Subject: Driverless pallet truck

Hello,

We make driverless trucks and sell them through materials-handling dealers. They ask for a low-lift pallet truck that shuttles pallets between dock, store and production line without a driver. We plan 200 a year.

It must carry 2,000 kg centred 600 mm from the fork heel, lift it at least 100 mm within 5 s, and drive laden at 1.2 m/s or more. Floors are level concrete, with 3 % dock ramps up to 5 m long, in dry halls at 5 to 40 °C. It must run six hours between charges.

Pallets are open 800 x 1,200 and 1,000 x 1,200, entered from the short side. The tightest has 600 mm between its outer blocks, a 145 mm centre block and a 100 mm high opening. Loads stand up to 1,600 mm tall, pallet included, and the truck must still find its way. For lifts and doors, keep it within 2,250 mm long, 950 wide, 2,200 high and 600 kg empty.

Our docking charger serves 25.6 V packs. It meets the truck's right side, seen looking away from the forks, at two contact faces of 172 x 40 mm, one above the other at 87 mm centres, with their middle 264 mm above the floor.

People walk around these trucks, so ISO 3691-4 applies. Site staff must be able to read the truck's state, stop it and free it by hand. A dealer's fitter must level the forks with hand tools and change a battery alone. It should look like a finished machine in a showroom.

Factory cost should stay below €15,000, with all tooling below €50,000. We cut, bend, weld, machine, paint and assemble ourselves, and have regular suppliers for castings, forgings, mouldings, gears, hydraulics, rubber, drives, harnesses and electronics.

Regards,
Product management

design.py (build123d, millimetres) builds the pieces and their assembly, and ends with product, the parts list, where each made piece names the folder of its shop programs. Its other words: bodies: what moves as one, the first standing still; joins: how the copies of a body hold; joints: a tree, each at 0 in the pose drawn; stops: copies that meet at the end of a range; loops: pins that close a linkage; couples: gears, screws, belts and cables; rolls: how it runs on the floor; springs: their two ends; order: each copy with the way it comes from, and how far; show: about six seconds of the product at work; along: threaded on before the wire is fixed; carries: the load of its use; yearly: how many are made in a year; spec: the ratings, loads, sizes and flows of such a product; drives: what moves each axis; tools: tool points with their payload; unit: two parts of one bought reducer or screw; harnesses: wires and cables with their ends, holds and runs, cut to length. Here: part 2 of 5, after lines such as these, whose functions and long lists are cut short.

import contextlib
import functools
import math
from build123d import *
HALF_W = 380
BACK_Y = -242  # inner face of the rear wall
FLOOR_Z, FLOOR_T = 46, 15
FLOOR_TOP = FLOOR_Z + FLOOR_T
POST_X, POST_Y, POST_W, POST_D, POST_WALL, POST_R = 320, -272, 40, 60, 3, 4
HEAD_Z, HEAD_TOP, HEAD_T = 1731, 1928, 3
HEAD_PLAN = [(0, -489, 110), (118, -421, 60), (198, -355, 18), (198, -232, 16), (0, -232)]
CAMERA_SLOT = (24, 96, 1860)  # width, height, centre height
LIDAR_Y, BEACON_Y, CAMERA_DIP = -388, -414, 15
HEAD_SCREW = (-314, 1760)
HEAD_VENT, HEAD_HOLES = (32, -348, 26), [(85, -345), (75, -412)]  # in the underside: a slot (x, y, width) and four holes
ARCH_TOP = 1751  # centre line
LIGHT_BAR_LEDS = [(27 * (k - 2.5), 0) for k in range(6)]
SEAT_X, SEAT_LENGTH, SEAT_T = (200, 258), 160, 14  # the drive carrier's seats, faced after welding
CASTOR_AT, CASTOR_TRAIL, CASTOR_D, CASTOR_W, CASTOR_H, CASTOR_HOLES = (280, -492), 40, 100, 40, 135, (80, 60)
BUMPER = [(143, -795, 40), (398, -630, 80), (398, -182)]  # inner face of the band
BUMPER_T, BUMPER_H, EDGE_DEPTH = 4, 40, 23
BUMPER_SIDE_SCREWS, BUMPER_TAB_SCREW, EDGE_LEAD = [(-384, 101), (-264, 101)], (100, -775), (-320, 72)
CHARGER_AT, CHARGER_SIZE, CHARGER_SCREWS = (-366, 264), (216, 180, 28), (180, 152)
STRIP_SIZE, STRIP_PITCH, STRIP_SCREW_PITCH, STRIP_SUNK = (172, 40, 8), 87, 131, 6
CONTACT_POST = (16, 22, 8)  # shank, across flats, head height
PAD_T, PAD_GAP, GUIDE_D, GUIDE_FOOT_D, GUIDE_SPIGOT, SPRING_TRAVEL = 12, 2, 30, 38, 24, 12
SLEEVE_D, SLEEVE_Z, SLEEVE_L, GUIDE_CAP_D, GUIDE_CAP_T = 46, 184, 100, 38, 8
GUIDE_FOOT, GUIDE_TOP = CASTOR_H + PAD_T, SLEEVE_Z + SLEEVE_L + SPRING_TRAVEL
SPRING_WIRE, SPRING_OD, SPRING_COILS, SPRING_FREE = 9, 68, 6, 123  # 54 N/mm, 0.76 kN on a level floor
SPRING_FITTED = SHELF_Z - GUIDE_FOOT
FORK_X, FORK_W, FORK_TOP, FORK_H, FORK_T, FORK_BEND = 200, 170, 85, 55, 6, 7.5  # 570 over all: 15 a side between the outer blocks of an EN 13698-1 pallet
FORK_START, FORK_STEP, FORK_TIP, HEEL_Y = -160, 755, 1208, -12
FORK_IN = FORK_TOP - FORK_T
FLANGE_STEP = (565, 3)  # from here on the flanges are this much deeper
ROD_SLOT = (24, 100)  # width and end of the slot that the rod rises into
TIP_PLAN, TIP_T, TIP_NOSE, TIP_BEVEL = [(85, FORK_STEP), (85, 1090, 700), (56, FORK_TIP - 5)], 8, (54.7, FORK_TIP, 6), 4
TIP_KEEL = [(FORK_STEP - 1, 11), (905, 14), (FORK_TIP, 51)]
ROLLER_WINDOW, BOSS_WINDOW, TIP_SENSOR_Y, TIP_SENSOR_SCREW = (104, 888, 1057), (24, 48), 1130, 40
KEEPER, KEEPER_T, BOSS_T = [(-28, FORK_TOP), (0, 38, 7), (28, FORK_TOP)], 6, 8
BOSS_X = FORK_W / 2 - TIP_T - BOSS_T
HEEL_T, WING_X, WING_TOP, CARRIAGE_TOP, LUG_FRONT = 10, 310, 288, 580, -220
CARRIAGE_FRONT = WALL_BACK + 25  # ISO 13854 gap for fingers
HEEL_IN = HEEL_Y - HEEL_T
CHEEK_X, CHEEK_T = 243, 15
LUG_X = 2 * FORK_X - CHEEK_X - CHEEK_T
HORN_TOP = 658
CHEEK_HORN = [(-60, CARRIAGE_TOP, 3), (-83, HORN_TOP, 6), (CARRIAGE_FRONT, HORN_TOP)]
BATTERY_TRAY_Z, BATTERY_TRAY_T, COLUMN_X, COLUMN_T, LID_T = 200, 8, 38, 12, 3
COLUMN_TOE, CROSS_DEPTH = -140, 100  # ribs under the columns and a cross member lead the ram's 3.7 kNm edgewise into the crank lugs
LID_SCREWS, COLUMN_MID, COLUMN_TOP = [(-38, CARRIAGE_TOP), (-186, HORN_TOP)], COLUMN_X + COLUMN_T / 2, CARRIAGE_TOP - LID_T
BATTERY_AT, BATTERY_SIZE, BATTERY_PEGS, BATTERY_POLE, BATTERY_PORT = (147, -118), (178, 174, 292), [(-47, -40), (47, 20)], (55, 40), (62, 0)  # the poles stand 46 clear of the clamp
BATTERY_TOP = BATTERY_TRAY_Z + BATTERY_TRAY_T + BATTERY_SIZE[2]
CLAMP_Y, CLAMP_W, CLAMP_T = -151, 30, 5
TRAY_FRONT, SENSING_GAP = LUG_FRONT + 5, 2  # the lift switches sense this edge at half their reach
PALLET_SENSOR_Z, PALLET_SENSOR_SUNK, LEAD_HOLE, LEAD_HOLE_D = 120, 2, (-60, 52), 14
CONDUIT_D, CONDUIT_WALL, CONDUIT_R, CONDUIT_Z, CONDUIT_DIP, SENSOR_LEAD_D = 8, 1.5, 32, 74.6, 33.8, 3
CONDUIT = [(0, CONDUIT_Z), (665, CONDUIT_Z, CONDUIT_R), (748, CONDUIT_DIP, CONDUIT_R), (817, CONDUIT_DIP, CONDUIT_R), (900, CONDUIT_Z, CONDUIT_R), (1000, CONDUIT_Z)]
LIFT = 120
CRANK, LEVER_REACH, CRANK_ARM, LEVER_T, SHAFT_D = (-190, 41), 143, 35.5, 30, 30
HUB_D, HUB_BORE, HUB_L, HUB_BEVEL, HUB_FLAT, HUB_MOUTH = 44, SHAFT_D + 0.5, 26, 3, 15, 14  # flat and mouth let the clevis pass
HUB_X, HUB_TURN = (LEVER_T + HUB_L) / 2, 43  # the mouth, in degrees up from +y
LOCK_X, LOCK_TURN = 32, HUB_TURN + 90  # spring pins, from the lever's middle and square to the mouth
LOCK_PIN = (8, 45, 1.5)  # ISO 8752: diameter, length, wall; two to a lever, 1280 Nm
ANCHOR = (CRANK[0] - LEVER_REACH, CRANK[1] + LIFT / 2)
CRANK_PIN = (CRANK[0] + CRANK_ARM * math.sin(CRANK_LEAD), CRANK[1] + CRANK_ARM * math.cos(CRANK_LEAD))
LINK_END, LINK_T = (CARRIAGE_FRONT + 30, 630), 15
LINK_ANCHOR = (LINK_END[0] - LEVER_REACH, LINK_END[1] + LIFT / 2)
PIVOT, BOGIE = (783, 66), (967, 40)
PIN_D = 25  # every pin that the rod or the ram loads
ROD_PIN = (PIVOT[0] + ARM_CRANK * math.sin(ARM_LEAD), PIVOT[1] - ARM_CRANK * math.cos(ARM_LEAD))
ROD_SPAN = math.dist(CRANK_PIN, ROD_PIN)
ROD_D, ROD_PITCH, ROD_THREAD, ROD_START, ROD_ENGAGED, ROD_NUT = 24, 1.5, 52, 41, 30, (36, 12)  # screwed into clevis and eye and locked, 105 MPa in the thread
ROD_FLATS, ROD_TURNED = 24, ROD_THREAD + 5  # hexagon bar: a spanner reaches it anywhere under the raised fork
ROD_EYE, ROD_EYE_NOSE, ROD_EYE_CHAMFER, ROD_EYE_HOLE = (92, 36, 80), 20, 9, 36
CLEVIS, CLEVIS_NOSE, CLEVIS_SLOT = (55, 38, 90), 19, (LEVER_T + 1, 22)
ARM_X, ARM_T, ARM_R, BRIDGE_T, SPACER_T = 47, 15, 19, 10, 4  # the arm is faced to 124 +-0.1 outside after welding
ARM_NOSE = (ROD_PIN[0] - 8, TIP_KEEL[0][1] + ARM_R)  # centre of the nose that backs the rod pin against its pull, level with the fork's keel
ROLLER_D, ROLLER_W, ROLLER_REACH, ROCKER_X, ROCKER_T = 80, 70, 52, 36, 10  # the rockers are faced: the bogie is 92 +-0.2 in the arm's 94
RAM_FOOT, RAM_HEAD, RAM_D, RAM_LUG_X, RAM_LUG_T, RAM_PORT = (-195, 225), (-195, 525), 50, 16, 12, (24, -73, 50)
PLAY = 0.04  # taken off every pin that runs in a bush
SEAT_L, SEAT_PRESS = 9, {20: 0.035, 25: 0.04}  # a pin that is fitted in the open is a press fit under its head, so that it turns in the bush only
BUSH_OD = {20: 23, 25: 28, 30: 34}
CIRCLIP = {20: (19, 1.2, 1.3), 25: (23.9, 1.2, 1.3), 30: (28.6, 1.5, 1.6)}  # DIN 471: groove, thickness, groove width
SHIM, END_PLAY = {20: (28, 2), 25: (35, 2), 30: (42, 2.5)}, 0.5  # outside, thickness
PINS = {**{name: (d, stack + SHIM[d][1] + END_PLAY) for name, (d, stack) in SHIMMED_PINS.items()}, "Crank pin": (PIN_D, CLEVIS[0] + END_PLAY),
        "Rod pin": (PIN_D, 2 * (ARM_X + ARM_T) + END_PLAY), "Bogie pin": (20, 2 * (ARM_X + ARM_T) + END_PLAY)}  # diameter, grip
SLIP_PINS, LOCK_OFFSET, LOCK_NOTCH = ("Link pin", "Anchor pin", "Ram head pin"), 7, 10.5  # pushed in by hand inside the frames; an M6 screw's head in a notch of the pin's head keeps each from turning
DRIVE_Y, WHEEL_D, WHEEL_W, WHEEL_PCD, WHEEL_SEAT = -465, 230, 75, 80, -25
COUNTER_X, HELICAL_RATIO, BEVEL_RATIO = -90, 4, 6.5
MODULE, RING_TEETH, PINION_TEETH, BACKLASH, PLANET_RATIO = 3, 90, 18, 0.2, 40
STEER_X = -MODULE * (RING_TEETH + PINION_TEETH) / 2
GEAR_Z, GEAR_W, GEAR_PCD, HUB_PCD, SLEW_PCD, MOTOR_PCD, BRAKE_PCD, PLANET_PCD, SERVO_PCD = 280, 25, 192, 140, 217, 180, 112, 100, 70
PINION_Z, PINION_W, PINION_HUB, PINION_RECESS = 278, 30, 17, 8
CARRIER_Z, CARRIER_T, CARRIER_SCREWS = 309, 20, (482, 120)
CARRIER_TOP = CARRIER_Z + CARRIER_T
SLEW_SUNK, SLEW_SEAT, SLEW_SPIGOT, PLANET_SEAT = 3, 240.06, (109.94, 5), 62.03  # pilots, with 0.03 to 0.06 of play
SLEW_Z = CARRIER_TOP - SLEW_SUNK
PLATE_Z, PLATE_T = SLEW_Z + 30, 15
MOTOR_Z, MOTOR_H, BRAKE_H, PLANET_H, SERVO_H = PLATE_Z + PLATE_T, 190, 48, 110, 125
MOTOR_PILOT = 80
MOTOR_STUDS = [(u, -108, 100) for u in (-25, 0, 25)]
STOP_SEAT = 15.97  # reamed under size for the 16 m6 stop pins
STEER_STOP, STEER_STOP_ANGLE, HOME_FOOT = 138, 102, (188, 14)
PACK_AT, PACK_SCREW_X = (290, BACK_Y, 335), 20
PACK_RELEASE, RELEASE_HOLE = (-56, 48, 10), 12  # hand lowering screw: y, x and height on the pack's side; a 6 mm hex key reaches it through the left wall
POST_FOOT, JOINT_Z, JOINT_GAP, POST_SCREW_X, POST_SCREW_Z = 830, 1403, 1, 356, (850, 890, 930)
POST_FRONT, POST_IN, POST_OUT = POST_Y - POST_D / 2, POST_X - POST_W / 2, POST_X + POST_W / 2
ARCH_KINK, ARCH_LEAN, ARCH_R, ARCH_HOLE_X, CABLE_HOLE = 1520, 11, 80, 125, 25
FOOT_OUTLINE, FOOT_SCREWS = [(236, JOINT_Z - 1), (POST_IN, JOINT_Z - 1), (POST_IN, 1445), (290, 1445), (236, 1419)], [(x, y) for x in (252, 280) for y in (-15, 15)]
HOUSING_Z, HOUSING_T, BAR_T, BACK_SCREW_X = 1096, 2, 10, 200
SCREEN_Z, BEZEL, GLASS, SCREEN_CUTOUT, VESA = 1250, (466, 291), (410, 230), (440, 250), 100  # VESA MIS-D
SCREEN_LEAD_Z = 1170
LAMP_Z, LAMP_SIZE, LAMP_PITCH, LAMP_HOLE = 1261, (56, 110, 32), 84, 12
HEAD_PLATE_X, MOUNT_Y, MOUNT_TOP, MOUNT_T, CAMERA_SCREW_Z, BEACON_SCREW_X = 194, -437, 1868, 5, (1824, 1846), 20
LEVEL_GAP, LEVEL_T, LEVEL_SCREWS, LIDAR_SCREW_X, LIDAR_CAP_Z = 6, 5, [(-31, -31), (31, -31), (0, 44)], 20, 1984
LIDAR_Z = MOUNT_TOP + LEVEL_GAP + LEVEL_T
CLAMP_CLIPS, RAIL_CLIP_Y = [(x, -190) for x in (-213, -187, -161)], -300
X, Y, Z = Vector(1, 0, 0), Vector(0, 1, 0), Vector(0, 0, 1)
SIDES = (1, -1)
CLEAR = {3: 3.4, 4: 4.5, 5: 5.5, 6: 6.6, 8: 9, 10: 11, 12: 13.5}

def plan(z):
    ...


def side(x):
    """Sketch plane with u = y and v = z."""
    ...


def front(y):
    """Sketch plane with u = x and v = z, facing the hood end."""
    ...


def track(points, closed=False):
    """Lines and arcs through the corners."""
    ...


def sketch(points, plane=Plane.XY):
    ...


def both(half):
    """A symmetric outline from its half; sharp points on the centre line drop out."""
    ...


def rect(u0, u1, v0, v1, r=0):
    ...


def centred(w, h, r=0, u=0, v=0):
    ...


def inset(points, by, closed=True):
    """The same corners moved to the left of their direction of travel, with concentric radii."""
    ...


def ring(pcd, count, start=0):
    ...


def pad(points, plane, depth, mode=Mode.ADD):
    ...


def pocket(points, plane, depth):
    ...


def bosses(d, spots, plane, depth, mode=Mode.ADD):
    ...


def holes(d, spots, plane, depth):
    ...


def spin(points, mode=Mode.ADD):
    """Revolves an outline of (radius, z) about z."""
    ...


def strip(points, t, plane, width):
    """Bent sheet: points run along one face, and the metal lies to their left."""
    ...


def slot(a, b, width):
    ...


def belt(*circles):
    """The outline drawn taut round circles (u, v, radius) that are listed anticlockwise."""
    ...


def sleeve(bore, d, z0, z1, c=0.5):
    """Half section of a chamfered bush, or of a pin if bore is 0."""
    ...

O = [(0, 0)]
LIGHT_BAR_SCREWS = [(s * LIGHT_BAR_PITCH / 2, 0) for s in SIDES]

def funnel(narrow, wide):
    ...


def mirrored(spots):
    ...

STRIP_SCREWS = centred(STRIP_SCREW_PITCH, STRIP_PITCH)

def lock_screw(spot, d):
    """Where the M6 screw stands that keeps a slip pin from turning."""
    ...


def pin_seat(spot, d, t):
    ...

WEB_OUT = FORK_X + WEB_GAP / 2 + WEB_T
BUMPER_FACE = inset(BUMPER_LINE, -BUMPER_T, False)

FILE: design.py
def make_bumper_tab():
    with BuildPart() as tab:
        pad(both([(120, BUMPER[0][1]), (120, BUMPER[0][1] + 36, 8)]), plan(FLOOR_TOP), BUMPER_T)
        holes(CLEAR[6], mirrored([BUMPER_TAB_SCREW]), plan(FLOOR_TOP), BUMPER_T)
    return tab.part


def make_left_bumper_bracket():
    with BuildPart() as bracket:
        strip([(HALF_W, 116), (HALF_W, 79, 6), (BUMPER[2][0], 79)], 3, front(-250), 183)
        holes(CLEAR[8], BUMPER_SIDE_SCREWS, side(HALF_W), 3)
    return bracket.part


def other_hand(part):
    twin = mirror(part, Plane.YZ)
    with BuildPart() as other:
        add(twin)
    return other.part


def make_right_bumper_bracket():
    return other_hand(make_left_bumper_bracket())


def make_safety_edge():
    x, y = BUMPER_FACE[0]
    with BuildPart() as edge:
        sweep(sketch([(x, FLOOR_Z), (x, FLOOR_Z + BUMPER_H), (x - EDGE_DEPTH, FLOOR_Z + BUMPER_H, 12), (x - EDGE_DEPTH, FLOOR_Z, 12)], front(y)), track(BUMPER_FACE))
    return edge.part


STRIP_SEATS = [centred(STRIP_SIZE[0] + 0.6, STRIP_SIZE[1] + 0.6, 5.3, v=s * STRIP_PITCH / 2) for s in SIDES]
POST_HOLE, POST_SHANK, POST_THREAD = CONTACT_POST[0] + 0.5, CHARGER_SIZE[2] - STRIP_SUNK, 16
CHARGER_OUTLINE, CHARGER_CHAMFER, CHARGER_SINK = centred(*CHARGER_SIZE[:2], 22), 5, (10, 7)


def make_charging_plate():
    top = plan(CHARGER_SIZE[2])
    with BuildPart() as plate:
        pad(CHARGER_OUTLINE, plan(0), CHARGER_SIZE[2])
        chamfer(plate.edges().group_by(Axis.Z)[-1], CHARGER_CHAMFER)
        for seat in STRIP_SEATS:
            pocket(seat, top, -STRIP_SUNK)
        holes(POST_HOLE, STRIP_SCREWS, top, -CHARGER_SIZE[2])
        holes(CLEAR[5], centred(*CHARGER_SCREWS), top, -CHARGER_SIZE[2])
        holes(CHARGER_SINK[0], centred(*CHARGER_SCREWS), top, -CHARGER_SINK[1])
    return plate.part


SINK = {6: 13.5, 8: 18}  # ISO 10642


def sunk_holes(spots, z, d=8):
    with Locations(*[(*spot, z) for spot in spots]):
        CounterSinkHole(CLEAR[d] / 2, SINK[d] / 2, counter_sink_angle=90)


def make_contact_post():  # strip, post and lug are clamped metal to metal, and the plate only lies between
    shank, flats, head = CONTACT_POST
    with BuildPart() as post:
        pad(ring(flats / math.cos(math.pi / 6), 6), plan(0), head)
        spin([(0, 0), (shank / 2, 0), (shank / 2, 0.5 - POST_SHANK), (shank / 2 - 0.5, -POST_SHANK), (0, -POST_SHANK)])
        holes(8, O, plan(head), -POST_THREAD)
        holes(CLEAR[8], O, plan(head - POST_THREAD), -POST_SHANK)
    return post.part


def make_charging_strip():
    with BuildPart() as bar:
        pad(centred(*STRIP_SIZE[:2], 5), plan(0), STRIP_SIZE[2])
        sunk_holes(mirrored([(STRIP_SCREW_PITCH / 2, 0)]), STRIP_SIZE[2])
    return bar.part


# ======== Fork frame
TIP_EDGE = both([(FORK_W / 2, PIVOT[0]), TIP_PLAN[1], TIP_NOSE])


def folded_blade():
    half, r, low = FORK_W / 2, FORK_BEND + FORK_T, FORK_TOP - FORK_H - FLANGE_STEP[1]
    boss, end, window, lugs = BOSS_X - 0.5, PIVOT[0] + KEEPER[2][0] + 0.3, [PIVOT[0] + k * BOSS_WINDOW[1] / 2 for k in (-1, 1)], CHEEK_X + CHEEK_T - FORK_X + 0.3
    with BuildPart() as blade:
        strip([(half, low), (half, FORK_TOP, r), (-half, FORK_TOP, r), (-half, low)], FORK_T, front(FORK_STEP), FORK_STEP - FORK_START)
        pocket(rect(FORK_START, FLANGE_STEP[0], 0, FORK_TOP - FORK_H), side(-half), FORK_W)
        pad(both([(boss, FORK_STEP), (boss, window[0]), *[(BOSS_X - BOSS_WINDOW[0], y, 3) for y in window], (boss, window[1]), (boss, end), (half, end), TIP_PLAN[1], TIP_NOSE]), plan(FORK_IN), FORK_T)
        pocket(rect(-ROLLER_WINDOW[0] / 2, ROLLER_WINDOW[0] / 2, *ROLLER_WINDOW[1:], 8), plan(FORK_IN), FORK_T)
        holes(LEAD_HOLE_D, [LEAD_HOLE], side(-half), FORK_W)
        holes(58, [(0, TIP_SENSOR_Y)], plan(FORK_IN), FORK_T)
        holes(5, [(0, TIP_SENSOR_Y + s * TIP_SENSOR_SCREW) for s in SIDES], plan(FORK_IN), FORK_T)
        pocket(both([(lugs, FORK_START), (lugs, HEEL_IN), (ROD_SLOT[0] / 2, HEEL_IN), (ROD_SLOT[0] / 2, ROD_SLOT[1], 11)]), plan(FORK_IN), FORK_T)  # for the crank lugs and the rod
    return blade.part


def make_fork_blade():
    folded, (x, y) = folded_blade(), TIP_EDGE[0]
    with BuildPart() as blade:
        add(folded)
        sweep(sketch([(x + 1, FORK_TOP - TIP_BEVEL - 1), (x + 1, FORK_TOP + 1), (x - TIP_BEVEL - 1, FORK_TOP + 1)], front(y)), track(TIP_EDGE), mode=Mode.SUBTRACT)
    return blade.part


def make_left_tip_cheek():
    with BuildPart() as cheek:
        strip(TIP_PLAN, TIP_T, plan(5), FORK_IN - 5)
        pocket([*TIP_KEEL, (FORK_TIP, 0), (TIP_KEEL[0][0], 0)], side(0), FORK_W)
        pocket([(PIVOT[0] + u, *rest) for u, *rest in inset(KEEPER, -0.3)], side(0), FORK_W)
    return cheek.part


def make_right_tip_cheek():
    return other_hand(make_left_tip_cheek())


def make_fork_nose():
    with BuildPart() as nose:
        pad(rect(-48, 48, TIP_KEEL[-1][1], FORK_IN), front(FORK_TIP - 7), FORK_T)
        pocket(centred(30, 12, 6, v=66), front(FORK_TIP - 7), FORK_T)  # the sensor looks through
    return nose.part


def make_pivot_boss():  # backs the cheek's notch and carries the pivot pin
    end = PIVOT[0] + KEEPER[2][0]
    with BuildPart() as boss:
        pad([(FORK_STEP, 38, 4), (end, 38, 10), (end + 30, 62, 6), (end + 30, FORK_IN), (end, FORK_IN), (end, FORK_TOP), (FORK_STEP, FORK_TOP)], side(0), BOSS_T)
        holes(PIN_D, [PIVOT], side(0), BOSS_T)
    return boss.part


def make_fork_conduit():
    with BuildPart() as conduit:
        with BuildSketch(Plane((0, *CONDUIT[0]), x_dir=X, z_dir=Y)):
            Circle(CONDUIT_D / 2)
            Circle(CONDUIT_D / 2 - CONDUIT_WALL, mode=Mode.SUBTRACT)
        sweep(path=track(CONDUIT).moved(side(0).location))
    return conduit.part


def make_conduit_bush():  # shuts the tube's end and grips the lead
    bore, seat = SENSOR_LEAD_D / 2, CONDUIT_D / 2 - CONDUIT_WALL
    return turned([(bore, -5), (seat, -5), (seat, 0), (CONDUIT_D / 2 - 0.2, 0), (CONDUIT_D / 2 - 1, 5), (bore, 5)])


HOOK_HOLE = 4


def make_pivot_keeper():  # screwed to the pin's end, it lies under flush in the cheek's notch and cannot turn
    with BuildPart() as keeper:
        pad([(u, v - PIVOT[1], *(r or [1])) for u, v, *r in KEEPER], plan(0), KEEPER_T)
        holes(HOOK_HOLE, [(0, 12)], plan(0), KEEPER_T)
        sunk_holes(O, KEEPER_T, 6)
    return keeper.part


def make_heel_plate():
    low, x = FORK_TOP - FORK_H, CHEEK_X + CHEEK_T
    with BuildPart() as plate:
        pad(both([(WING_X, low - 2, 4), (WING_X, WING_TOP - 18), (WING_X - 18, WING_TOP), (x, WING_TOP), (x, CARRIAGE_TOP)]), front(HEEL_Y), HEEL_T)
        for s in SIDES:
            pocket(centred(FORK_W + 0.6, 2 * FORK_TOP, FORK_BEND + FORK_T - 1, s * FORK_X), front(HEEL_Y), HEEL_T)
        holes(12, [(0, PALLET_SENSOR_Z)], front(HEEL_Y), HEEL_T)
    return plate.part


FIXTURE_HOLES = [(-140, 45), (-60, 55)]  # hold the plate for boring
LUG_FOOT = [(LUG_FRONT, 19, 20), (CRANK[0] + 40, 19), (HEEL_IN, FORK_TOP - FORK_H)]


def make_carriage_cheek():
    with BuildPart() as cheek:
        pad([*LUG_FOOT, (HEEL_IN, CARRIAGE_TOP), *CHEEK_HORN, (CARRIAGE_FRONT, 80, 10), (LUG_FRONT, 60, 10)], side(0), CHEEK_T)
        holes(BUSH_OD[SHAFT_D], [CRANK], side(0), CHEEK_T)
        holes(CLEAR[5], FIXTURE_HOLES, side(0), CHEEK_T)
        pin_seat(LINK_END, 20, CHEEK_T)
    return cheek.part


def make_crank_lug():
    with BuildPart() as lug:
        pad([*LUG_FOOT, (HEEL_IN, BATTERY_TRAY_Z), (LUG_FRONT + 40, BATTERY_TRAY_Z), (LUG_FRONT, 90)], side(0), CHEEK_T)
        holes(BUSH_OD[SHAFT_D], [CRANK], side(0), CHEEK_T)
        holes(CLEAR[5], FIXTURE_HOLES, side(0), CHEEK_T)
    return lug.part


def make_battery_tray():
    with BuildPart() as tray:
        pad(both([(COLUMN_MID, -150, 10), (COLUMN_MID, TRAY_FRONT), (140, TRAY_FRONT), (150, CARRIAGE_FRONT), (CHEEK_X, CARRIAGE_FRONT), (CHEEK_X, HEEL_IN)]), plan(BATTERY_TRAY_Z), BATTERY_TRAY_T)
        holes(14, [(x + u, y + v) for x, y in mirrored([BATTERY_AT]) for u, v in BATTERY_PEGS], plan(BATTERY_TRAY_Z), BATTERY_TRAY_T)  # two screw heads under each battery drop in, one way round only
        pocket(centred(44, 60, 10, v=HEEL_IN), plan(BATTERY_TRAY_Z), BATTERY_TRAY_T)
    return tray.part


def make_cross_member():
    with BuildPart() as member:
        pad(rect(-LUG_X, LUG_X, BATTERY_TRAY_Z - CROSS_DEPTH, BATTERY_TRAY_Z), front(COLUMN_TOE), -COLUMN_T)
    return member.part


def make_column_rib():  # carries the column on under the tray
    with BuildPart() as rib:
        pad(rect(COLUMN_TOE + COLUMN_T, HEEL_IN, BATTERY_TRAY_Z - CROSS_DEPTH + 10, BATTERY_TRAY_Z), side(0), COLUMN_T)
    return rib.part


def make_column_plate():
    foot, ear, ear_top = BATTERY_TRAY_Z + BATTERY_TRAY_T, LID_SCREWS[1][0], HORN_TOP - LID_T
    with BuildPart() as plate:
        pad([(HEEL_IN, foot), (HEEL_IN, COLUMN_TOP), (ear + 12, COLUMN_TOP, 6), (ear + 12, ear_top), (ear - 12, ear_top), (ear - 12, COLUMN_TOP, 10), (LUG_FRONT - 2, 555, 10), (LUG_FRONT - 2, 480, 30), (COLUMN_TOE, foot)], side(0), COLUMN_T)
        pin_seat(RAM_HEAD, PIN_D, COLUMN_T)
        pocket(rect(-150, -45, 492, 544, 16), side(0), COLUMN_T)
        for y, z in [*LID_SCREWS, (CLAMP_Y, CARRIAGE_TOP)]:
            holes(6, [(COLUMN_T / 2, y)], plan(z - LID_T), -16)
    return plate.part


def make_battery_lid():  # follows the cheeks' horns
    with BuildPart() as lid:
        strip([(HEEL_IN - 1, CARRIAGE_TOP), *CHEEK_HORN], LID_T, side(1 - CHEEK_X), 2 * CHEEK_X - 2)
        for y, z in LID_SCREWS:
            holes(CLEAR[6], mirrored([(COLUMN_MID, y)]), plan(z), -LID_T)
        holes(25, mirrored([(130, -130)]), plan(HORN_TOP), -LID_T)  # finger holes
    return lid.part


def make_battery_clamp():  # insulated with epoxy; holds both batteries down from above, and carries the clips of the cables that follow the lift
    leg, reach = COLUMN_X + COLUMN_T + 7, CHEEK_X - 9
    with BuildPart() as clamp:
        strip([(-reach, BATTERY_TOP), (-leg, BATTERY_TOP, 2 * CLAMP_T), (-leg, COLUMN_TOP, CLAMP_T), (leg, COLUMN_TOP, CLAMP_T), (leg, BATTERY_TOP, 2 * CLAMP_T), (leg + 45, BATTERY_TOP)], CLAMP_T, front(CLAMP_Y + CLAMP_W / 2), CLAMP_W)
        pad([(-reach, CLAMP_Y), (-reach, CARRIAGE_FRONT + 3, 4), (-149, CARRIAGE_FRONT + 3, 4), (-149, CLAMP_Y)], plan(BATTERY_TOP), CLAMP_T)
        holes(CLEAR[6], mirrored([(COLUMN_MID, CLAMP_Y)]), plan(COLUMN_TOP), CLAMP_T)
        holes(5, CLAMP_CLIPS, plan(BATTERY_TOP), CLAMP_T)
    return clamp.part


# ======== Lift linkage
def make_crank_lever():  # faced on both sides
    with BuildPart() as lever:
        pad(belt((*CRANK, HUB_D / 2), (*CRANK_PIN, 21), (*ANCHOR, 24)), side(-LEVER_T / 2), LEVER_T)
        for d, spot in ((SHAFT_D, CRANK), (BUSH_OD[PIN_D], CRANK_PIN), (BUSH_OD[PIN_D], ANCHOR)):
            holes(d, [spot], side(-LEVER_T / 2), LEVER_T)
    return lever.part


HUB_SECTION = sleeve(0, HUB_D, -HUB_L / 2, HUB_L / 2, HUB_BEVEL)[:4] + sleeve(HUB_BORE, HUB_D, -HUB_L / 2, HUB_L / 2)[4:]


def lock_holes(turn, places):
    """Cross holes for spring pins, at places along z."""
    holes(LOCK_PIN[0], [(0, z) for z in places], Plane(Rot(0, 0, turn) * side(-HUB_D).location), 2 * HUB_D)


def make_crank_hub():  # bevelled for its weld, and cross drilled afterwards
    with BuildPart() as hub:
        spin(HUB_SECTION)
        pocket(rect(HUB_FLAT, HUB_D, -HUB_D, HUB_D), plan(-HUB_L / 2), HUB_L)
        pocket(rect(0, HUB_D, -HUB_MOUTH / 2, HUB_MOUTH / 2), plan(-HUB_L / 2), HUB_L)
        lock_holes(LOCK_TURN - HUB_TURN, [LOCK_X - HUB_X])
    return hub.part


def make_upper_link():
    with BuildPart() as link:
        pad(slot(LINK_ANCHOR, LINK_END, 46), side(0), LINK_T)
        holes(BUSH_OD[20], [LINK_ANCHOR, LINK_END], side(0), LINK_T)
    return link.part


def grooved_end(d, z):
    """Half section of a pin's end, from its circlip groove at z outward."""
    r, (groove, _, width) = (d - PLAY) / 2, CIRCLIP[d]
    return [(r, z), (groove / 2, z), (groove / 2, z + width), (r, z + width), (r, z + 3.2), (r - 0.8, z + 4), (0, z + 4)]


def pin_section(name):
    d, grip = PINS[name]
    r = (d - PLAY) / 2
    head, height, seat = (d / 2 + 4, 5, [(r, 0)]) if name in SLIP_PINS else (d / 2 + 2.5, 3, [((d + SEAT_PRESS[d]) / 2, 0), ((d + SEAT_PRESS[d]) / 2, SEAT_L), (r, SEAT_L)])
    return [(0, -height), (head - 0.5, -height), (head, 0.5 - height), (head, 0), *seat, *grooved_end(d, grip)]


def turned(section):
    with BuildPart() as piece:
        spin(section)
    return piece.part


def slip_pin(name):
    d = PINS[name][0]
    with BuildPart() as pin:
        spin(pin_section(name))
        holes(LOCK_NOTCH, [lock_screw((0, 0), d)], plan(0), -d)
    return pin.part

def make_link_pin():
    return slip_pin("Link pin")


def make_anchor_pin():
    return slip_pin("Anchor pin")


def make_ram_foot_pin():
    return turned(pin_section("Ram foot pin"))


def make_ram_head_pin():
    return slip_pin("Ram head pin")


def make_crank_pin():
    return turned(pin_section("Crank pin"))


def make_rod_pin():
    return turned(pin_section("Rod pin"))


def make_bogie_pin():
    return turned(pin_section("Bogie pin"))


SHAFT_GRIP = CHEEK_X + CHEEK_T + SHIM[SHAFT_D][1] + END_PLAY
SHAFT_SECTION = [(r, -z) for r, z in grooved_end(SHAFT_D, SHAFT_GRIP)[::-1]] + grooved_end(SHAFT_D, SHAFT_GRIP)
LOCK_PLACES = [s * FORK_X + k * LOCK_X for s in SIDES for k in SIDES]
PIVOT_PIN_END, PIVOT_PIN_TAP = BOSS_X + BOSS_T + 0.3, 16
AXLE_END = [(10, ROCKER_X - 0.5), (9.5, ROCKER_X), (8.02, ROCKER_X), (8.02, ROCKER_X + ROCKER_T - 1.3), (7.22, ROCKER_X + ROCKER_T - 0.5), (0, ROCKER_X + ROCKER_T - 0.5)]
AXLE_SECTION = [(r, -z) for r, z in AXLE_END[::-1]] + AXLE_END


def make_crank_shaft():
    with BuildPart() as shaft:
        spin(SHAFT_SECTION)
        lock_holes(LOCK_TURN, LOCK_PLACES)
    return shaft.part


def make_pivot_pin():
    with BuildPart() as pin:
        spin(sleeve(0, PIN_D - PLAY, -PIVOT_PIN_END, PIVOT_PIN_END))
        for s in SIDES:
            holes(6, O, plan(s * PIVOT_PIN_END), -s * PIVOT_PIN_TAP)
    return pin.part


def make_pivot_spacer():
    return turned(rect(PIN_D / 2 + 0.15, ARM_R - 0.5, 0, SPACER_T))


def make_arm_bridge():
    with BuildPart() as bridge:
        pad(rect(-ARM_X, ARM_X, PIVOT[0] + 42, PIVOT[0] + 84), plan(BOGIE[1]), BRIDGE_T)
    return bridge.part


def make_roller_axle():
    return turned(AXLE_SECTION)


CLEVIS_OUTLINE = both([(CLEVIS[1] / 2, -CLEVIS_NOSE, 18.5), (CLEVIS[1] / 2, CLEVIS[2] - CLEVIS_NOSE)])
CLEVIS_GAP = slot((0, -2 * CLEVIS_NOSE), (0, CLEVIS_SLOT[1]), CLEVIS_SLOT[0])


def make_clevis():
    with BuildPart() as clevis:
        pad(CLEVIS_OUTLINE, side(-CLEVIS[0] / 2), CLEVIS[0])
        pocket(CLEVIS_GAP, front(CLEVIS[1]), 2 * CLEVIS[1])
        holes(PIN_D, O, side(-CLEVIS[0]), 2 * CLEVIS[0])
        holes(ROD_D, O, plan(CLEVIS_SLOT[1]), CLEVIS[2])
    return clevis.part


ROD_END = ROD_SPAN - ROD_EYE[2] + ROD_EYE_NOSE + ROD_ENGAGED
ROD_LENGTH = round(ROD_END - ROD_START)


def make_pull_rod():  # set by sixths of a turn and locked with a flat up, under the fork blade
    with BuildPart() as rod:
        spin(sleeve(0, ROD_D, 0, ROD_LENGTH, 1))
        pad(ring(ROD_FLATS / math.cos(math.pi / 6), 6), plan(ROD_TURNED), ROD_LENGTH - 2 * ROD_TURNED)
    return rod.part


def make_rod_eye():
    with BuildPart() as eye:
        pad(centred(*ROD_EYE[:2]), plan(ROD_EYE_NOSE), -ROD_EYE[2])
        chamfer(eye.edges().filter_by(Axis.X).group_by(Axis.Z)[-1], ROD_EYE_CHAMFER)  # clears the pivot pin
        holes(BUSH_OD[PIN_D], O, side(-ROD_EYE[0]), 2 * ROD_EYE[0])
        holes(ROD_D, O, plan(ROD_EYE_NOSE - ROD_EYE[2]), ROD_EYE_HOLE)
    return eye.part


def make_arm_plate():
    pivot, nose, bogie = ((*spot, ARM_R) for spot in (PIVOT, ARM_NOSE, BOGIE))
    waist = (PIVOT[0] + BOSS_WINDOW[1] / 2 - 1, FORK_IN - 2)  # only the pivot's eye stands up in the blade's window
    with BuildPart() as plate:
        pad([*belt(pivot, nose, (*waist, 0))[:2], *belt(pivot, nose, bogie, (*waist, 0))[2:6], (*waist, 10)], side(0), ARM_T)
        for d, spot in ((BUSH_OD[PIN_D], PIVOT), (PIN_D, ROD_PIN), (20, BOGIE)):
            holes(d, [spot], side(0), ARM_T)
    return plate.part


def make_rocker():
    with BuildPart() as rocker:
        pad(slot((-ROLLER_REACH, 0), (ROLLER_REACH, 0), 44), side(0), ROCKER_T)
        holes(BUSH_OD[20], O, side(0), ROCKER_T)
        holes(16, mirrored([(ROLLER_REACH, 0)]), side(0), ROCKER_T)
    return rocker.part


def make_load_roller():
    half = [(ROLLER_D / 2, ROLLER_W / 2, 4), (46.985 / 2, ROLLER_W / 2), (46.985 / 2, ROLLER_W / 2 - 14), (20.5, ROLLER_W / 2 - 14)]  # N7 seats for 6204 bearings
    return turned(half + [(p[0], -p[1], *p[2:]) for p in half[::-1]])


def make_ram_barrel():
    with BuildPart() as barrel:
        spin([(0, 28), (32, 28, 3), (32, 240), (33, 240), (33, 264, 2), (RAM_D / 2 + 0.05, 264), (RAM_D / 2 + 0.05, 92 + LIFT), (RAM_D / 2 + 2.5, 92 + LIFT), (RAM_D / 2 + 2.5, 62), (0, 62)])
        pad([(-23, 30), (-23, -23, 23), (23, -23, 23), (23, 30)], side(0.5 - RAM_LUG_X), 2 * RAM_LUG_X - 1)
        holes(PIN_D, O, side(-RAM_LUG_X), 2 * RAM_LUG_X)
        bosses(20, [(0, RAM_PORT[2])], front(-28), -RAM_PORT[1] - 18)  # G1/4 elbow
        bosses(16, [RAM_PORT[1:]], side(0), RAM_PORT[0])
    return barrel.part


def make_ram_rod():
    eye = RAM_HEAD[1] - RAM_FOOT[1]
    with BuildPart() as rod:
        bosses(RAM_D, O, plan(62), eye - 62)
        bosses(RAM_D + 4.9, O, plan(62), 30)  # guide and stop collar
        bosses(RAM_D + 2, [(0, eye)], side(1 - COLUMN_X), 2 * COLUMN_X - 2)
        holes(PIN_D, [(0, eye)], side(-COLUMN_X), 2 * COLUMN_X)
    return rod.part


def make_power_pack():
    with BuildPart() as pack:
        pad(rect(-48, 48, -112, 0, 4), plan(-35), 70)  # manifold with pump, check and relief valves
        bosses(98, [(0, -60)], plan(35), 170)  # motor
        bosses(96, [(0, -60)], plan(-35), -125)  # tank
        fillet(pack.edges().group_by(Axis.Z)[0] + pack.edges().group_by(Axis.Z)[-1], 10)
        bosses(36, [(20, 0)], front(-112), 40)  # lowering solenoid
        pad(centred(64, 30, 4, v=170), front(-95), 23)
        bosses(8, mirrored([(16, 170)]), front(-118), 14)
        holes(10, mirrored([(PACK_SCREW_X, 0)]), front(0), 22)
        y, face, height = PACK_RELEASE
        bosses(14, [(y, 0)], side(face), height)
        pocket([(y + u, v) for u, v in ring(7.2, 6)], side(face + height), -8)
    return pack.part


# ======== Drive unit
def teeth(count):
    """An involute spur gear's outline, with a tooth on +x."""
    pitch = MODULE * count / 2
    base, root, tip = pitch * math.cos(math.radians(20)), pitch - 1.25 * MODULE, pitch + MODULE
    roll = lambda r: math.tan(math.acos(min(base / r, 1))) - math.acos(min(base / r, 1))
    spot = lambda r, k, s: Vector(r, 0).rotate(Axis.Z, 360 * k / count + s * math.degrees((math.pi * MODULE / 2 - BACKLASH) / (2 * pitch) + roll(pitch) - roll(r)))
    low, edges = max(base, root), []
    for k in range(count):
        edges += [Edge.make_three_point_arc(*(spot(r, k, s) for r in (low, (low + tip) / 2, tip))) for s in SIDES]
        edges += [Edge.make_line(spot(root, k, s), spot(low, k, s)) for s in SIDES if low > root]
        edges += [Edge.make_line(spot(tip, k, -1), spot(tip, k, 1)), Edge.make_line(spot(root, k, 1), spot(root, k + 1, -1))]
    return Face(Wire(edges))


def gaps(count):
    return Face(Wire.make_circle(MODULE * (count / 2 + 2))) - teeth(count)


RING_R, PINION_R, HUB_H = MODULE * (RING_TEETH / 2 + 1), MODULE * (PINION_TEETH / 2 + 1), SLEW_Z - GEAR_Z
SPIGOT = [(SLEW_SPIGOT[0] / 2, 0), (SLEW_SPIGOT[0] / 2, SLEW_SPIGOT[1] - 1), (SLEW_SPIGOT[0] / 2 - 1, SLEW_SPIGOT[1]), (MOTOR_PILOT / 2, SLEW_SPIGOT[1])]  # ring gear and motor plate are centred in the same bore
RING_SECTION = [(40, 0), (RING_R, 0), (RING_R, GEAR_W), (84, GEAR_W), (84, HUB_H), *[(r, HUB_H + z) for r, z in SPIGOT]]
PINION_SECTION = [(13, 0), (PINION_R, 0), (PINION_R, PINION_W), (21, PINION_W), (21, PINION_W + PINION_HUB - 1), (20, PINION_W + PINION_HUB), (10.5, PINION_W + PINION_HUB), (10, PINION_W + PINION_HUB - 0.5), (10, PINION_RECESS), (13, PINION_RECESS)]
KEY_W, KEY_TOP = 6, 12.8  # DIN 6885 for a 20 shaft


def make_ring_gear():
    cut = gaps(RING_TEETH)
    with BuildPart() as gear:
        spin(RING_SECTION)
        extrude(cut, GEAR_W, dir=Z, mode=Mode.SUBTRACT)
        holes(8, ring(HUB_PCD, 6, 30), plan(HUB_H), -24)
        sunk_holes(ring(GEAR_PCD, 6), GEAR_W)
    return gear.part


def make_steering_pinion():
    cut = gaps(PINION_TEETH)
    with BuildPart() as gear:
        spin(PINION_SECTION)
        extrude(cut, PINION_W, dir=Z, mode=Mode.SUBTRACT)
        pocket(rect(0, KEY_TOP, -KEY_W / 2, KEY_W / 2), plan(0), PINION_W + PINION_HUB)
    return gear.part


STEER_STOPS = [ring(2 * STEER_STOP, 1, s * STEER_STOP_ANGLE)[0] for s in SIDES]
PLANET_SCREWS = [(STEER_X + u, v) for u, v in ring(PLANET_PCD, 4, 45)]
HOME_SCREWS = [(HOME_FOOT[0], s * HOME_FOOT[1]) for s in SIDES]


def make_drive_carrier():
    end, half = SEAT_X[1], SEAT_LENGTH / 2
    with BuildPart() as plate:
        pad(both([(70, -158, 40), (end, -half, 10), (end, half, 10), (70, 158, 40)]), plan(0), CARRIER_T)
        for d, spots in ((186, O), (PLANET_SEAT, [(STEER_X, 0)]), (CLEAR[12], centred(*CARRIER_SCREWS)), (8, ring(SLEW_PCD, 8, 22.5)), (6, PLANET_SCREWS), (5, HOME_SCREWS), (STOP_SEAT, STEER_STOPS)):
            holes(d, spots, plan(0), CARRIER_T)
        holes(SLEW_SEAT, O, plan(CARRIER_T), -SLEW_SUNK)  # cut in one set-up with the steering gearbox's seat
    return plate.part


GUIDE_STEP, GUIDE_L, GUIDE_TAP = SLEEVE_Z - SPRING_TRAVEL - GUIDE_FOOT, GUIDE_TOP - GUIDE_FOOT, 30
COLUMN_SECTION = [(0, 4 - PAD_T), (GUIDE_SPIGOT / 2 - 1, 4 - PAD_T), (GUIDE_SPIGOT / 2, 5 - PAD_T), (GUIDE_SPIGOT / 2, 0), (GUIDE_FOOT_D / 2, 0), (GUIDE_FOOT_D / 2, GUIDE_STEP),
                  ((GUIDE_D - PLAY) / 2, GUIDE_STEP), ((GUIDE_D - PLAY) / 2, GUIDE_L - 1), ((GUIDE_D - PLAY) / 2 - 1, GUIDE_L), (0, GUIDE_L)]


def make_guide_sleeve():  # bored through after welding
    return turned(sleeve(BUSH_OD[GUIDE_D], SLEEVE_D, 0, SLEEVE_L))


def make_guide_column():
    with BuildPart() as column:
        spin(COLUMN_SECTION)
        holes(10, O, plan(GUIDE_L), -GUIDE_TAP)
    return column.part


def make_castor_pad():  # its inner edge runs along the frame side, so that only the castor swivels
    with BuildPart() as plate:
        pad(rect(WEB_OUT + PAD_GAP - CASTOR_AT[0], 52, -45, 45, 4), plan(0), PAD_T)
        holes(8, centred(*CASTOR_HOLES), plan(0), PAD_T)
        holes(GUIDE_SPIGOT + 0.3, O, plan(0), PAD_T)
    return plate.part


def make_castor_spring():
    return turned(rect(SPRING_OD / 2 - SPRING_WIRE, SPRING_OD / 2, 0, SPRING_FITTED))


def make_spring_cap():
    return turned(rect(CLEAR[10] / 2, GUIDE_CAP_D / 2, 0, GUIDE_CAP_T))


def make_motor_plate():
    with BuildPart() as plate:
        bosses(204, O, plan(0), PLATE_T)
        pad(rect(90, STEER_STOP + 10, -15, 15, 4), plan(0), PLATE_T)  # stop lug and home flag
        spin([(MOTOR_PILOT / 2, 0), *[(r, -z) for r, z in SPIGOT]])
        spin([(0, 0), (MOTOR_PILOT / 2, 0), (MOTOR_PILOT / 2, PLATE_T - 1), (MOTOR_PILOT / 2 + 1, PLATE_T), (0, PLATE_T)], Mode.SUBTRACT)
        holes(8, ring(MOTOR_PCD, 4, 45), plan(0), PLATE_T)
        sunk_holes(ring(HUB_PCD, 6, 30), PLATE_T)
    return plate.part


HOME_TOP = MOTOR_Z - CARRIER_TOP + 18


def make_home_bracket():
    with BuildPart() as bracket:
        strip([(STEER_STOP - 16, HOME_TOP - 3), (162, HOME_TOP - 3, 3), (162, 0, 6), (HOME_FOOT[0] + 12, 0)], 3, front(24), 48)
        holes(12, [(STEER_STOP, 0)], plan(HOME_TOP), -3)
        holes(CLEAR[5], HOME_SCREWS, plan(0), 3)
    return bracket.part


def make_slewing_outer_ring():
    with BuildPart() as outer:
        spin([(90, 0), (120, 0), (120, 26), (119, 27), (90, 27), (90, 20), (96, 14), (90, 8)])
        with Locations(*[(*spot, 27) for spot in ring(SLEW_PCD, 8, 22.5)]):
            CounterBoreHole(CLEAR[8] / 2, 7, 9)
    return outer.part


def make_slewing_inner_ring():
    with BuildPart() as inner:
        spin([(55, 0), (89.5, 0), (89.5, 7.6), (95.9, 14), (89.5, 20.4), (89.5, 30), (55, 30)])
        holes(CLEAR[8], ring(HUB_PCD, 6, 30), plan(0), 30)
    return inner.part


AXLE_Z, HELICAL_Z, HELICAL_W, BEVEL_R = WHEEL_D / 2, 243, 16, 78
HELICAL_R = -COUNTER_X / (1 + HELICAL_RATIO)


def make_gearbox_case():
    with BuildPart() as case:
        pad(belt((0, 0, 108), (COUNTER_X, 0, 80)), plan(WHEEL_D + 6), GEAR_Z - WHEEL_D - 10)
        bosses(214, O, plan(GEAR_Z), -4)
        bosses(79.9, O, plan(GEAR_Z), 5)
        pad(centred(76, 90, 20, COUNTER_X + 5), plan(AXLE_Z), AXLE_Z + 8)
        bosses(178, [(0, AXLE_Z)], side(-45), -80)
        pocket(belt((0, 0, HELICAL_R + 2), (COUNTER_X, 0, HELICAL_R * HELICAL_RATIO + 2)), plan(HELICAL_Z - 0.2), HELICAL_W + 0.4)
        holes(34.1, O, plan(HELICAL_Z), 50)
        holes(24.1, [(COUNTER_X, 0)], plan(AXLE_Z + 60), HELICAL_Z - AXLE_Z - 60)
        holes(2 * BEVEL_R + 6, [(0, AXLE_Z)], side(-61.8), -45)
        holes(45.1, [(0, AXLE_Z)], side(-45), -72.2)
        holes(8, ring(GEAR_PCD, 6), plan(GEAR_Z), -18)
    return case.part


def make_gearbox_input():
    with BuildPart() as shaft:
        spin([(0, HELICAL_Z), (HELICAL_R - 0.1, HELICAL_Z), (HELICAL_R - 0.1, HELICAL_Z + HELICAL_W), (17, HELICAL_Z + HELICAL_W), (17, PLATE_Z), (0, PLATE_Z)])
        pocket(ring(22, 6), plan(PLATE_Z), -36)  # splined socket
    return shaft.part


def make_gearbox_countershaft():
    r, z = HELICAL_R * HELICAL_RATIO - 0.1, AXLE_Z + BEVEL_R
    return turned([(0, z - 22), (8.5, z - 22), (11.9, z), (12, z), (12, HELICAL_Z), (r, HELICAL_Z), (r, HELICAL_Z + HELICAL_W), (0, HELICAL_Z + HELICAL_W)])


def make_gearbox_output():
    with BuildPart() as shaft:
        spin([(0, -117), (22.5, -117), (22.5, -81.2), (BEVEL_R - 22, -81.2), (BEVEL_R, -77.8), (BEVEL_R, -62), (22.5, -62), (22.5, -43), (55, -43), (55, WHEEL_SEAT), (22.45, WHEEL_SEAT), (22.45, WHEEL_SEAT + 10), (0, WHEEL_SEAT + 10)])
        holes(10, ring(WHEEL_PCD, 5), plan(WHEEL_SEAT), -18)
    return shaft.part


def make_drive_wheel_hub():
    half = WHEEL_W / 2
    with BuildPart() as hub:
        spin([(22.5, WHEEL_SEAT), (78, WHEEL_SEAT, 4), (80, -half), (92, -half), (92, half), (80, half), (76, WHEEL_SEAT + 15, 6), (22.5, WHEEL_SEAT + 15)])
        holes(CLEAR[10], ring(WHEEL_PCD, 5), plan(WHEEL_SEAT), 15)
    return hub.part


def tyre(bore, d, width):
    return turned([(bore / 2, -width / 2), (d / 2, -width / 2, 5), (d / 2, width / 2, 5), (bore / 2, width / 2)])


def make_traction_stator():
    with BuildPart() as case:
        spin([(12.55, -4), (MOTOR_PILOT / 2 - 0.02, -4), (MOTOR_PILOT / 2 - 0.02, 0), (100, 0), (100, 12), (70, 12), (70, MOTOR_H), (12.55, MOTOR_H), (12.55, 160.2), (40.5, 160.2), (40.5, 29.8), (12.55, 29.8)])
        with BuildSketch(plan(30)):
            with PolarLocations(72, 24, 7.5):
                Rectangle(10, 4)
        extrude(amount=MOTOR_H - 45)  # cooling fins
        pad(centred(80, 36, 4, v=MOTOR_STUDS[0][2]), front(-55), -55 - MOTOR_STUDS[0][1])
        bosses(8, [(u, z) for u, _, z in MOTOR_STUDS], front(MOTOR_STUDS[0][1]), 14)
        holes(CLEAR[8], ring(MOTOR_PCD, 4, 45), plan(0), 12)
        holes(6, ring(BRAKE_PCD, 3, 90), plan(MOTOR_H), -16)
    return case.part


def make_traction_rotor():
    with BuildPart() as rotor:
        spin([(0, -PLATE_T), (12.5, -PLATE_T), (12.5, 30), (40, 30), (40, 160), (12.5, 160), (12.5, MOTOR_H), (5, MOTOR_H), (5, MOTOR_H + BRAKE_H + 18), (0, MOTOR_H + BRAKE_H + 18)])
        pad(ring(22, 6), plan(-PLATE_T), -34)  # splines
        pad(ring(22, 6), plan(MOTOR_H), 26)
    return rotor.part


def make_brake_body():
    with BuildPart() as body:
        spin([(20, 0), (64, 0), (64, BRAKE_H, 2), (20, BRAKE_H), (20, 16.1), (49, 16.1), (49, 6.9), (20, 6.9)])
        holes(CLEAR[6], ring(BRAKE_PCD, 3, 90), plan(0), BRAKE_H)
        holes(4, ring(72, 2), plan(BRAKE_H), -10)
    return body.part


def make_brake_disc():
    with BuildPart() as disc:
        spin([(0, 4), (17, 4), (17, 7), (47, 7), (47, 16), (17, 16), (17, 24), (0, 24)])
        pocket(ring(22, 6), plan(0), 30)
    return disc.part


def make_traction_encoder():
    with BuildPart() as encoder:
        spin([(5.05, 0), (42, 0), (42, 3), (29, 3), (29, 30, 3), (0, 30), (0, 20), (5.05, 20)])
        holes(CLEAR[4], ring(72, 2), plan(0), 3)
    return encoder.part


def make_planetary_case():
    with BuildPart() as case:
        pad(centred(82, 82, 4), plan(0), 10)
        spin([(0, -3), (31, -3), (31, 0), (40, 0), (40, PLANET_H), (0, PLANET_H)])
        spin([(0, -3), (12.55, -3), (12.55, 29.8), (32, 29.8), (32, 80.2), (12.55, 80.2), (12.55, PLANET_H - 4), (25, PLANET_H - 4), (25, PLANET_H), (0, PLANET_H)], Mode.SUBTRACT)
        holes(CLEAR[6], ring(PLANET_PCD, 4, 45), plan(0), 10)
        holes(5, ring(SERVO_PCD, 4, 45), plan(PLANET_H), -12)
    return case.part


SHAFT_END = PINION_Z + PINION_RECESS + 0.5 - CARRIER_TOP  # the end screw draws the pinion up to the shoulder
KEY_Z, KEY_L = SHAFT_END + 3, 32


def make_planetary_output():
    with BuildPart() as shaft:
        spin([(0, SHAFT_END), (9, SHAFT_END), (9.99, SHAFT_END + 1), (9.99, -4), (12.5, -4), (12.5, 30), (31, 30), (31, 60), (0, 60)])
        pocket(rect(6.5, 11, -KEY_W / 2, KEY_W / 2), plan(KEY_Z), KEY_L)
        holes(8, O, plan(SHAFT_END), 19)  # DIN 332 centre thread
    return shaft.part


def make_key():
    with BuildPart() as key:
        Box(KEY_L, KEY_W, KEY_W, align=UP)
        chamfer(key.edges(), 0.3)
    return key.part


SERVO_KEY = rect(0, 9, -2.5, 2.5)  # DIN 6885 for a 14 shaft


def make_planetary_input():
    with BuildPart() as hub:
        spin([(0, 60.2), (20, 60.2), (20, 80), (12.5, 80), (12.5, PLANET_H - 6), (7, PLANET_H - 6), (7, 80), (0, 80)])
        pocket(SERVO_KEY, plan(80), 30)
    return hub.part


def make_steering_stator():
    with BuildPart() as case:
        pad(centred(60, 60, 4), plan(0), SERVO_H)
        holes(13, ring(SERVO_PCD + 3, 4, 45), plan(8), SERVO_H)
        bosses(49.9, O, plan(0), -3)
        spin([(0, -3), (7.05, -3), (7.05, 14.8), (16.5, 14.8), (16.5, 85.2), (7.05, 85.2), (7.05, 101), (0, 101)], Mode.SUBTRACT)
        holes(CLEAR[5], ring(SERVO_PCD, 4, 45), plan(0), 8)
        for z in (75, 108):  # power and encoder sockets
            pad(centred(24, 18, 2, v=z), side(-30), -8)
    return case.part


def make_steering_rotor():
    with BuildPart() as rotor:
        spin([(0, -29), (7, -29), (7, 15), (16, 15), (16, 85), (7, 85), (7, 100), (0, 100)])
        pad(SERVO_KEY, plan(-27), 20)
    return rotor.part


def make_castor_plate():
    with BuildPart() as plate:
        pad(centred(100, 85, 8), plan(CASTOR_H), -6)
        spin([(0, 103), (14, 103), (14, 107), (10, 107), (10, 117), (36, 117), (36, CASTOR_H - 6), (0, CASTOR_H - 6)])
        holes(CLEAR[8], centred(*CASTOR_HOLES), plan(CASTOR_H), -6)
    return plate.part


def make_castor_fork():
    axle = (-CASTOR_TRAIL, CASTOR_D / 2)
    with BuildPart() as fork:
        pad([(-32, 116.9), (axle[0] - 17, axle[1] - 15, 12), (axle[0] + 10, axle[1] - 15, 12), (32, 107), (32, 116.9)], side(-27), 54)
        pocket(rect(-CASTOR_W / 2 - 0.5, CASTOR_W / 2 + 0.5, 0, 107.1), front(50), 120)
        holes(20.1, O, plan(100), 20)
        bosses(15, [axle], side(-30), 60)
    return fork.part


def make_castor_hub():
    half = [(38, CASTOR_W / 2), (33, CASTOR_W / 2), (31, 10), (20, 10), (18, CASTOR_W / 2), (7.55, CASTOR_W / 2)]
    return turned(half + [(r, -z) for r, z in half[::-1]])


# ======== Gantry
def tube_section(plane):
    return sketch(centred(POST_W, POST_D, POST_R), plane) - sketch(inset(centred(POST_W, POST_D, POST_R), POST_WALL), plane)


def make_post():
    section = tube_section(plan(POST_FOOT))
    with BuildPart() as post:
        extrude(section, JOINT_Z - POST_FOOT, dir=Z)
        holes(3, [(0, LAMP_Z + s * LAMP_PITCH / 2) for s in SIDES], side(0), POST_W)
        holes(LAMP_HOLE, [(0, LAMP_Z)], side(0), POST_W)
        holes(CABLE_HOLE, [(0, SCREEN_LEAD_Z)], side(0), -POST_W)
    return post.part


def make_post_lug():
    with BuildPart() as lug:
        pad(centred(2 * (POST_SCREW_X - POST_OUT), 110, 2, v=POST_SCREW_Z[1]), front(BACK_Y), 8)
        holes(8, [(0, z) for z in POST_SCREW_Z], front(BACK_Y), 8)
    return lug.part


ARCH_HALF = [(POST_X, JOINT_Z + JOINT_GAP), (POST_X, ARCH_KINK, ARCH_R), (POST_X - (ARCH_TOP - ARCH_KINK) * math.tan(math.radians(ARCH_LEAN)), ARCH_TOP, ARCH_R)]


def make_arch():
    section = tube_section(Plane((POST_X, POST_Y, ARCH_HALF[0][1])))
    with BuildPart() as arch:
        sweep(section, track(both(ARCH_HALF)).moved(front(POST_Y).location))
        holes(CABLE_HOLE, mirrored([(ARCH_HOLE_X, POST_Y)]), plan(ARCH_TOP), POST_W)
    return arch.part


def make_arch_foot():
    half = POST_D / 2
    with BuildPart() as foot:
        strip([(-half, JOINT_Z + 50), (-half, JOINT_Z, 6), (half, JOINT_Z, 6), (half, JOINT_Z + 50)], 3, side(200), 120)
        pad(FOOT_OUTLINE, front(POST_D), 2 * POST_D, Mode.INTERSECT)
        holes(CLEAR[8], FOOT_SCREWS, plan(JOINT_Z), 3)
    return foot.part


BACK_SCREWS = mirrored([(BACK_SCREW_X, JOINT_Z - BAR_T / 2), (BACK_SCREW_X, HOUSING_Z + 14)])
VESA_SCREWS = centred(VESA, VESA, v=SCREEN_Z)


def make_cross_bar():
    with BuildPart() as bar:
        pad(rect(-POST_IN, POST_IN, POST_FRONT + HOUSING_T, BACK_Y - HOUSING_T), plan(JOINT_Z), -BAR_T)
        holes(8, mirrored([(x, POST_Y + y) for x, y in FOOT_SCREWS]), plan(JOINT_Z), -BAR_T)
        holes(4, BACK_SCREWS, front(BACK_Y - HOUSING_T), 12)
    return bar.part


def make_screen_housing():
    back = BACK_Y - HOUSING_T
    with BuildPart() as housing:
        strip([(POST_FRONT, JOINT_Z), (POST_FRONT, HOUSING_Z, 4), (back, HOUSING_Z, 4), (back, HOUSING_Z + 22)], HOUSING_T, side(-POST_IN), 2 * POST_IN)
        pocket(centred(*SCREEN_CUTOUT, 3, v=SCREEN_Z), front(POST_FRONT), -HOUSING_T)
        holes(CLEAR[4], BACK_SCREWS, front(back), HOUSING_T)
    return housing.part


def make_screen_back():
    with BuildPart() as back:
        pad(rect(5 - POST_IN, POST_IN - 5, HOUSING_Z + 3, JOINT_Z, 3), front(BACK_Y), HOUSING_T)
        holes(CLEAR[4], BACK_SCREWS + VESA_SCREWS, front(BACK_Y), HOUSING_T)
        for x, z in mirrored([(150, SCREEN_Z + 15 * k) for k in range(-2, 3)]):
            pocket(centred(80, 5, 2.5, x, z), front(BACK_Y), HOUSING_T)
    return back.part


def make_screen():
    with BuildPart() as screen:
        pad(centred(*BEZEL, 10), plan(0), 4)
        chamfer(screen.edges().group_by(Axis.Z)[-1], 1)
        pocket(inset(centred(*GLASS), -1.5), plan(4), -1.5)
        pad(centred(SCREEN_CUTOUT[0] - 1, SCREEN_CUTOUT[1] - 1, 4), plan(0), -14)
        pad(centred(300, 220, 12), plan(0), HOUSING_T - POST_D)
        holes(4, centred(VESA, VESA), plan(HOUSING_T - POST_D), 10)
    return screen.part


def make_screen_glass():
    with BuildPart() as glass:
        pad(centred(*GLASS), plan(2.5), 1)
    return glass.part


def make_head_plate():
    with BuildPart() as plate:
        pad(inset(both(HEAD_PLAN), HEAD_T + 1), plan(HEAD_Z), 3)
        pocket(rect(-250, 250, -352, 0), plan(HEAD_Z), 3)
        pad(rect(9 - HEAD_PLATE_X, HEAD_PLATE_X - 9, -352, -340), plan(HEAD_Z), 3)
        strip([(-HEAD_PLATE_X, HEAD_Z + 39), (-HEAD_PLATE_X, HEAD_Z, 6), (HEAD_PLATE_X, HEAD_Z, 6), (HEAD_PLATE_X, HEAD_Z + 39)], 3, front(POST_FRONT), 38)
        holes(CLEAR[5], [HEAD_SCREW], side(-250), 500)
        holes(CLEAR[4], mirrored([(BEACON_SCREW_X, BEACON_Y)]), plan(HEAD_Z), 3)
        holes(12, [(0, BEACON_Y)], plan(HEAD_Z), 3)
        pocket(slot(*mirrored([HEAD_VENT[:2]]), HEAD_VENT[2]), plan(HEAD_Z), 3)
        holes(8, mirrored(HEAD_HOLES), plan(HEAD_Z), 3)
    return plate.part


def make_lidar_bracket():
    with BuildPart() as bracket:
        strip([(LIDAR_Y + 56, MOUNT_TOP), (MOUNT_Y, MOUNT_TOP, 2.5 * MOUNT_T), (MOUNT_Y, HEAD_Z + 3)], MOUNT_T, side(-45), 90)
        holes(CLEAR[4], [(0, z) for z in CAMERA_SCREW_Z], front(MOUNT_Y), -MOUNT_T)
        holes(4, [(u, LIDAR_Y + v) for u, v in LEVEL_SCREWS], plan(MOUNT_TOP), -MOUNT_T)
        holes(6, mirrored([(BEACON_SCREW_X, BEACON_Y)]), plan(MOUNT_TOP), -MOUNT_T)  # a key reaches the beacon's screws
    return bracket.part


def make_levelling_plate():
    with BuildPart() as plate:
        pad(rect(-42, 42, -42, 55, 8), plan(0), LEVEL_T)
        holes(CLEAR[4], LEVEL_SCREWS + mirrored([(LIDAR_SCREW_X, 0)]), plan(0), LEVEL_T)
    return plate.part


def make_lidar():
    top = LIDAR_CAP_Z - LIDAR_Z
    with BuildPart() as lidar:
        spin([(0, 0), (35.3, 0), (35.3, HEAD_TOP - LIDAR_Z + 2), (33, top), (0, top)])
        bosses(16, [(0, 16)], side(0), 40)  # M12 socket
        holes(4, mirrored([(LIDAR_SCREW_X, 0)]), plan(0), 10)
        holes(4, O, plan(top), -10)
    return lidar.part


CAP_SECTION = [(CLEAR[4] / 2, 0), (47.5, 0), (47.5, 3), (44, 6), (20, 9), (CLEAR[4] / 2, 9)]


def make_lidar_cap():
    return turned(CAP_SECTION)


def make_camera():
    with BuildPart() as camera:
        pad(centred(26, 100, 12), plan(0), 25)
        holes(12, [(0, v) for v in (-28, 10, 30)], plan(25), -1.5)
        holes(4, [(0, z - CAMERA_SLOT[2]) for z in CAMERA_SCREW_Z], plan(0), 8)
    return camera.part


def make_beacon_base():
    with BuildPart() as base:
        spin([(0, 0), (37, 0), (37, -15), (10, -15), (10, -38), (34, -38), (33, -42), (0, -45)])
        holes(4, mirrored([(BEACON_SCREW_X, 0)]), plan(0), -10)
    return base.part


def make_beacon_lens():
    return turned([(10, -15), (36, -15), (34, -38), (10, -38)])


def make_post_lamp():
    w, h, d = LAMP_SIZE
    with BuildPart() as lamp:
        add(funnel(sketch(centred(w, h, 6)), sketch(centred(w - 6, h - 10, 6), plan(d / 2))))
        pad(centred(w - 18, h - 4, 4), plan(0), d)  # the lens stands on a wider foot
        chamfer(lamp.edges().group_by(Axis.Z)[-1], 3)
        with Locations((0, LAMP_PITCH / 2, d), (0, -LAMP_PITCH / 2, d)):
            CounterBoreHole(CLEAR[3] / 2, 4.5, d - 12)
        spin(rect(4.2, LAMP_HOLE / 2 + 3, 0, 2), Mode.SUBTRACT)  # room for the grommet
    return lamp.part


def grommet(hole, wall=POST_WALL):
    r, lip = hole / 2, 1.5
    return turned([(r - lip, -wall - lip), (r + 2, -wall - lip), (r + 2, -wall), (r, -wall), (r, 0), (r + 2, 0), (r + 2, lip), (r - lip, lip)])


# ======== Lamps, controls and electrics
def make_light_bar():
    with BuildPart() as bar:
        pad(centred(206, 40, 20), plan(0), 10)
        chamfer(bar.edges().group_by(Axis.Z)[-1], 3)
        pad(centred(166, 26, 4), plan(10), 4)
        for x, _ in LIGHT_BAR_LEDS:
            pocket(centred(22, 20, 2, x), plan(14), -3)
        bosses(13, LIGHT_BAR_LEDS, plan(11), 3)
        holes(CLEAR[4], LIGHT_BAR_SCREWS, plan(0), 10)
    return bar.part
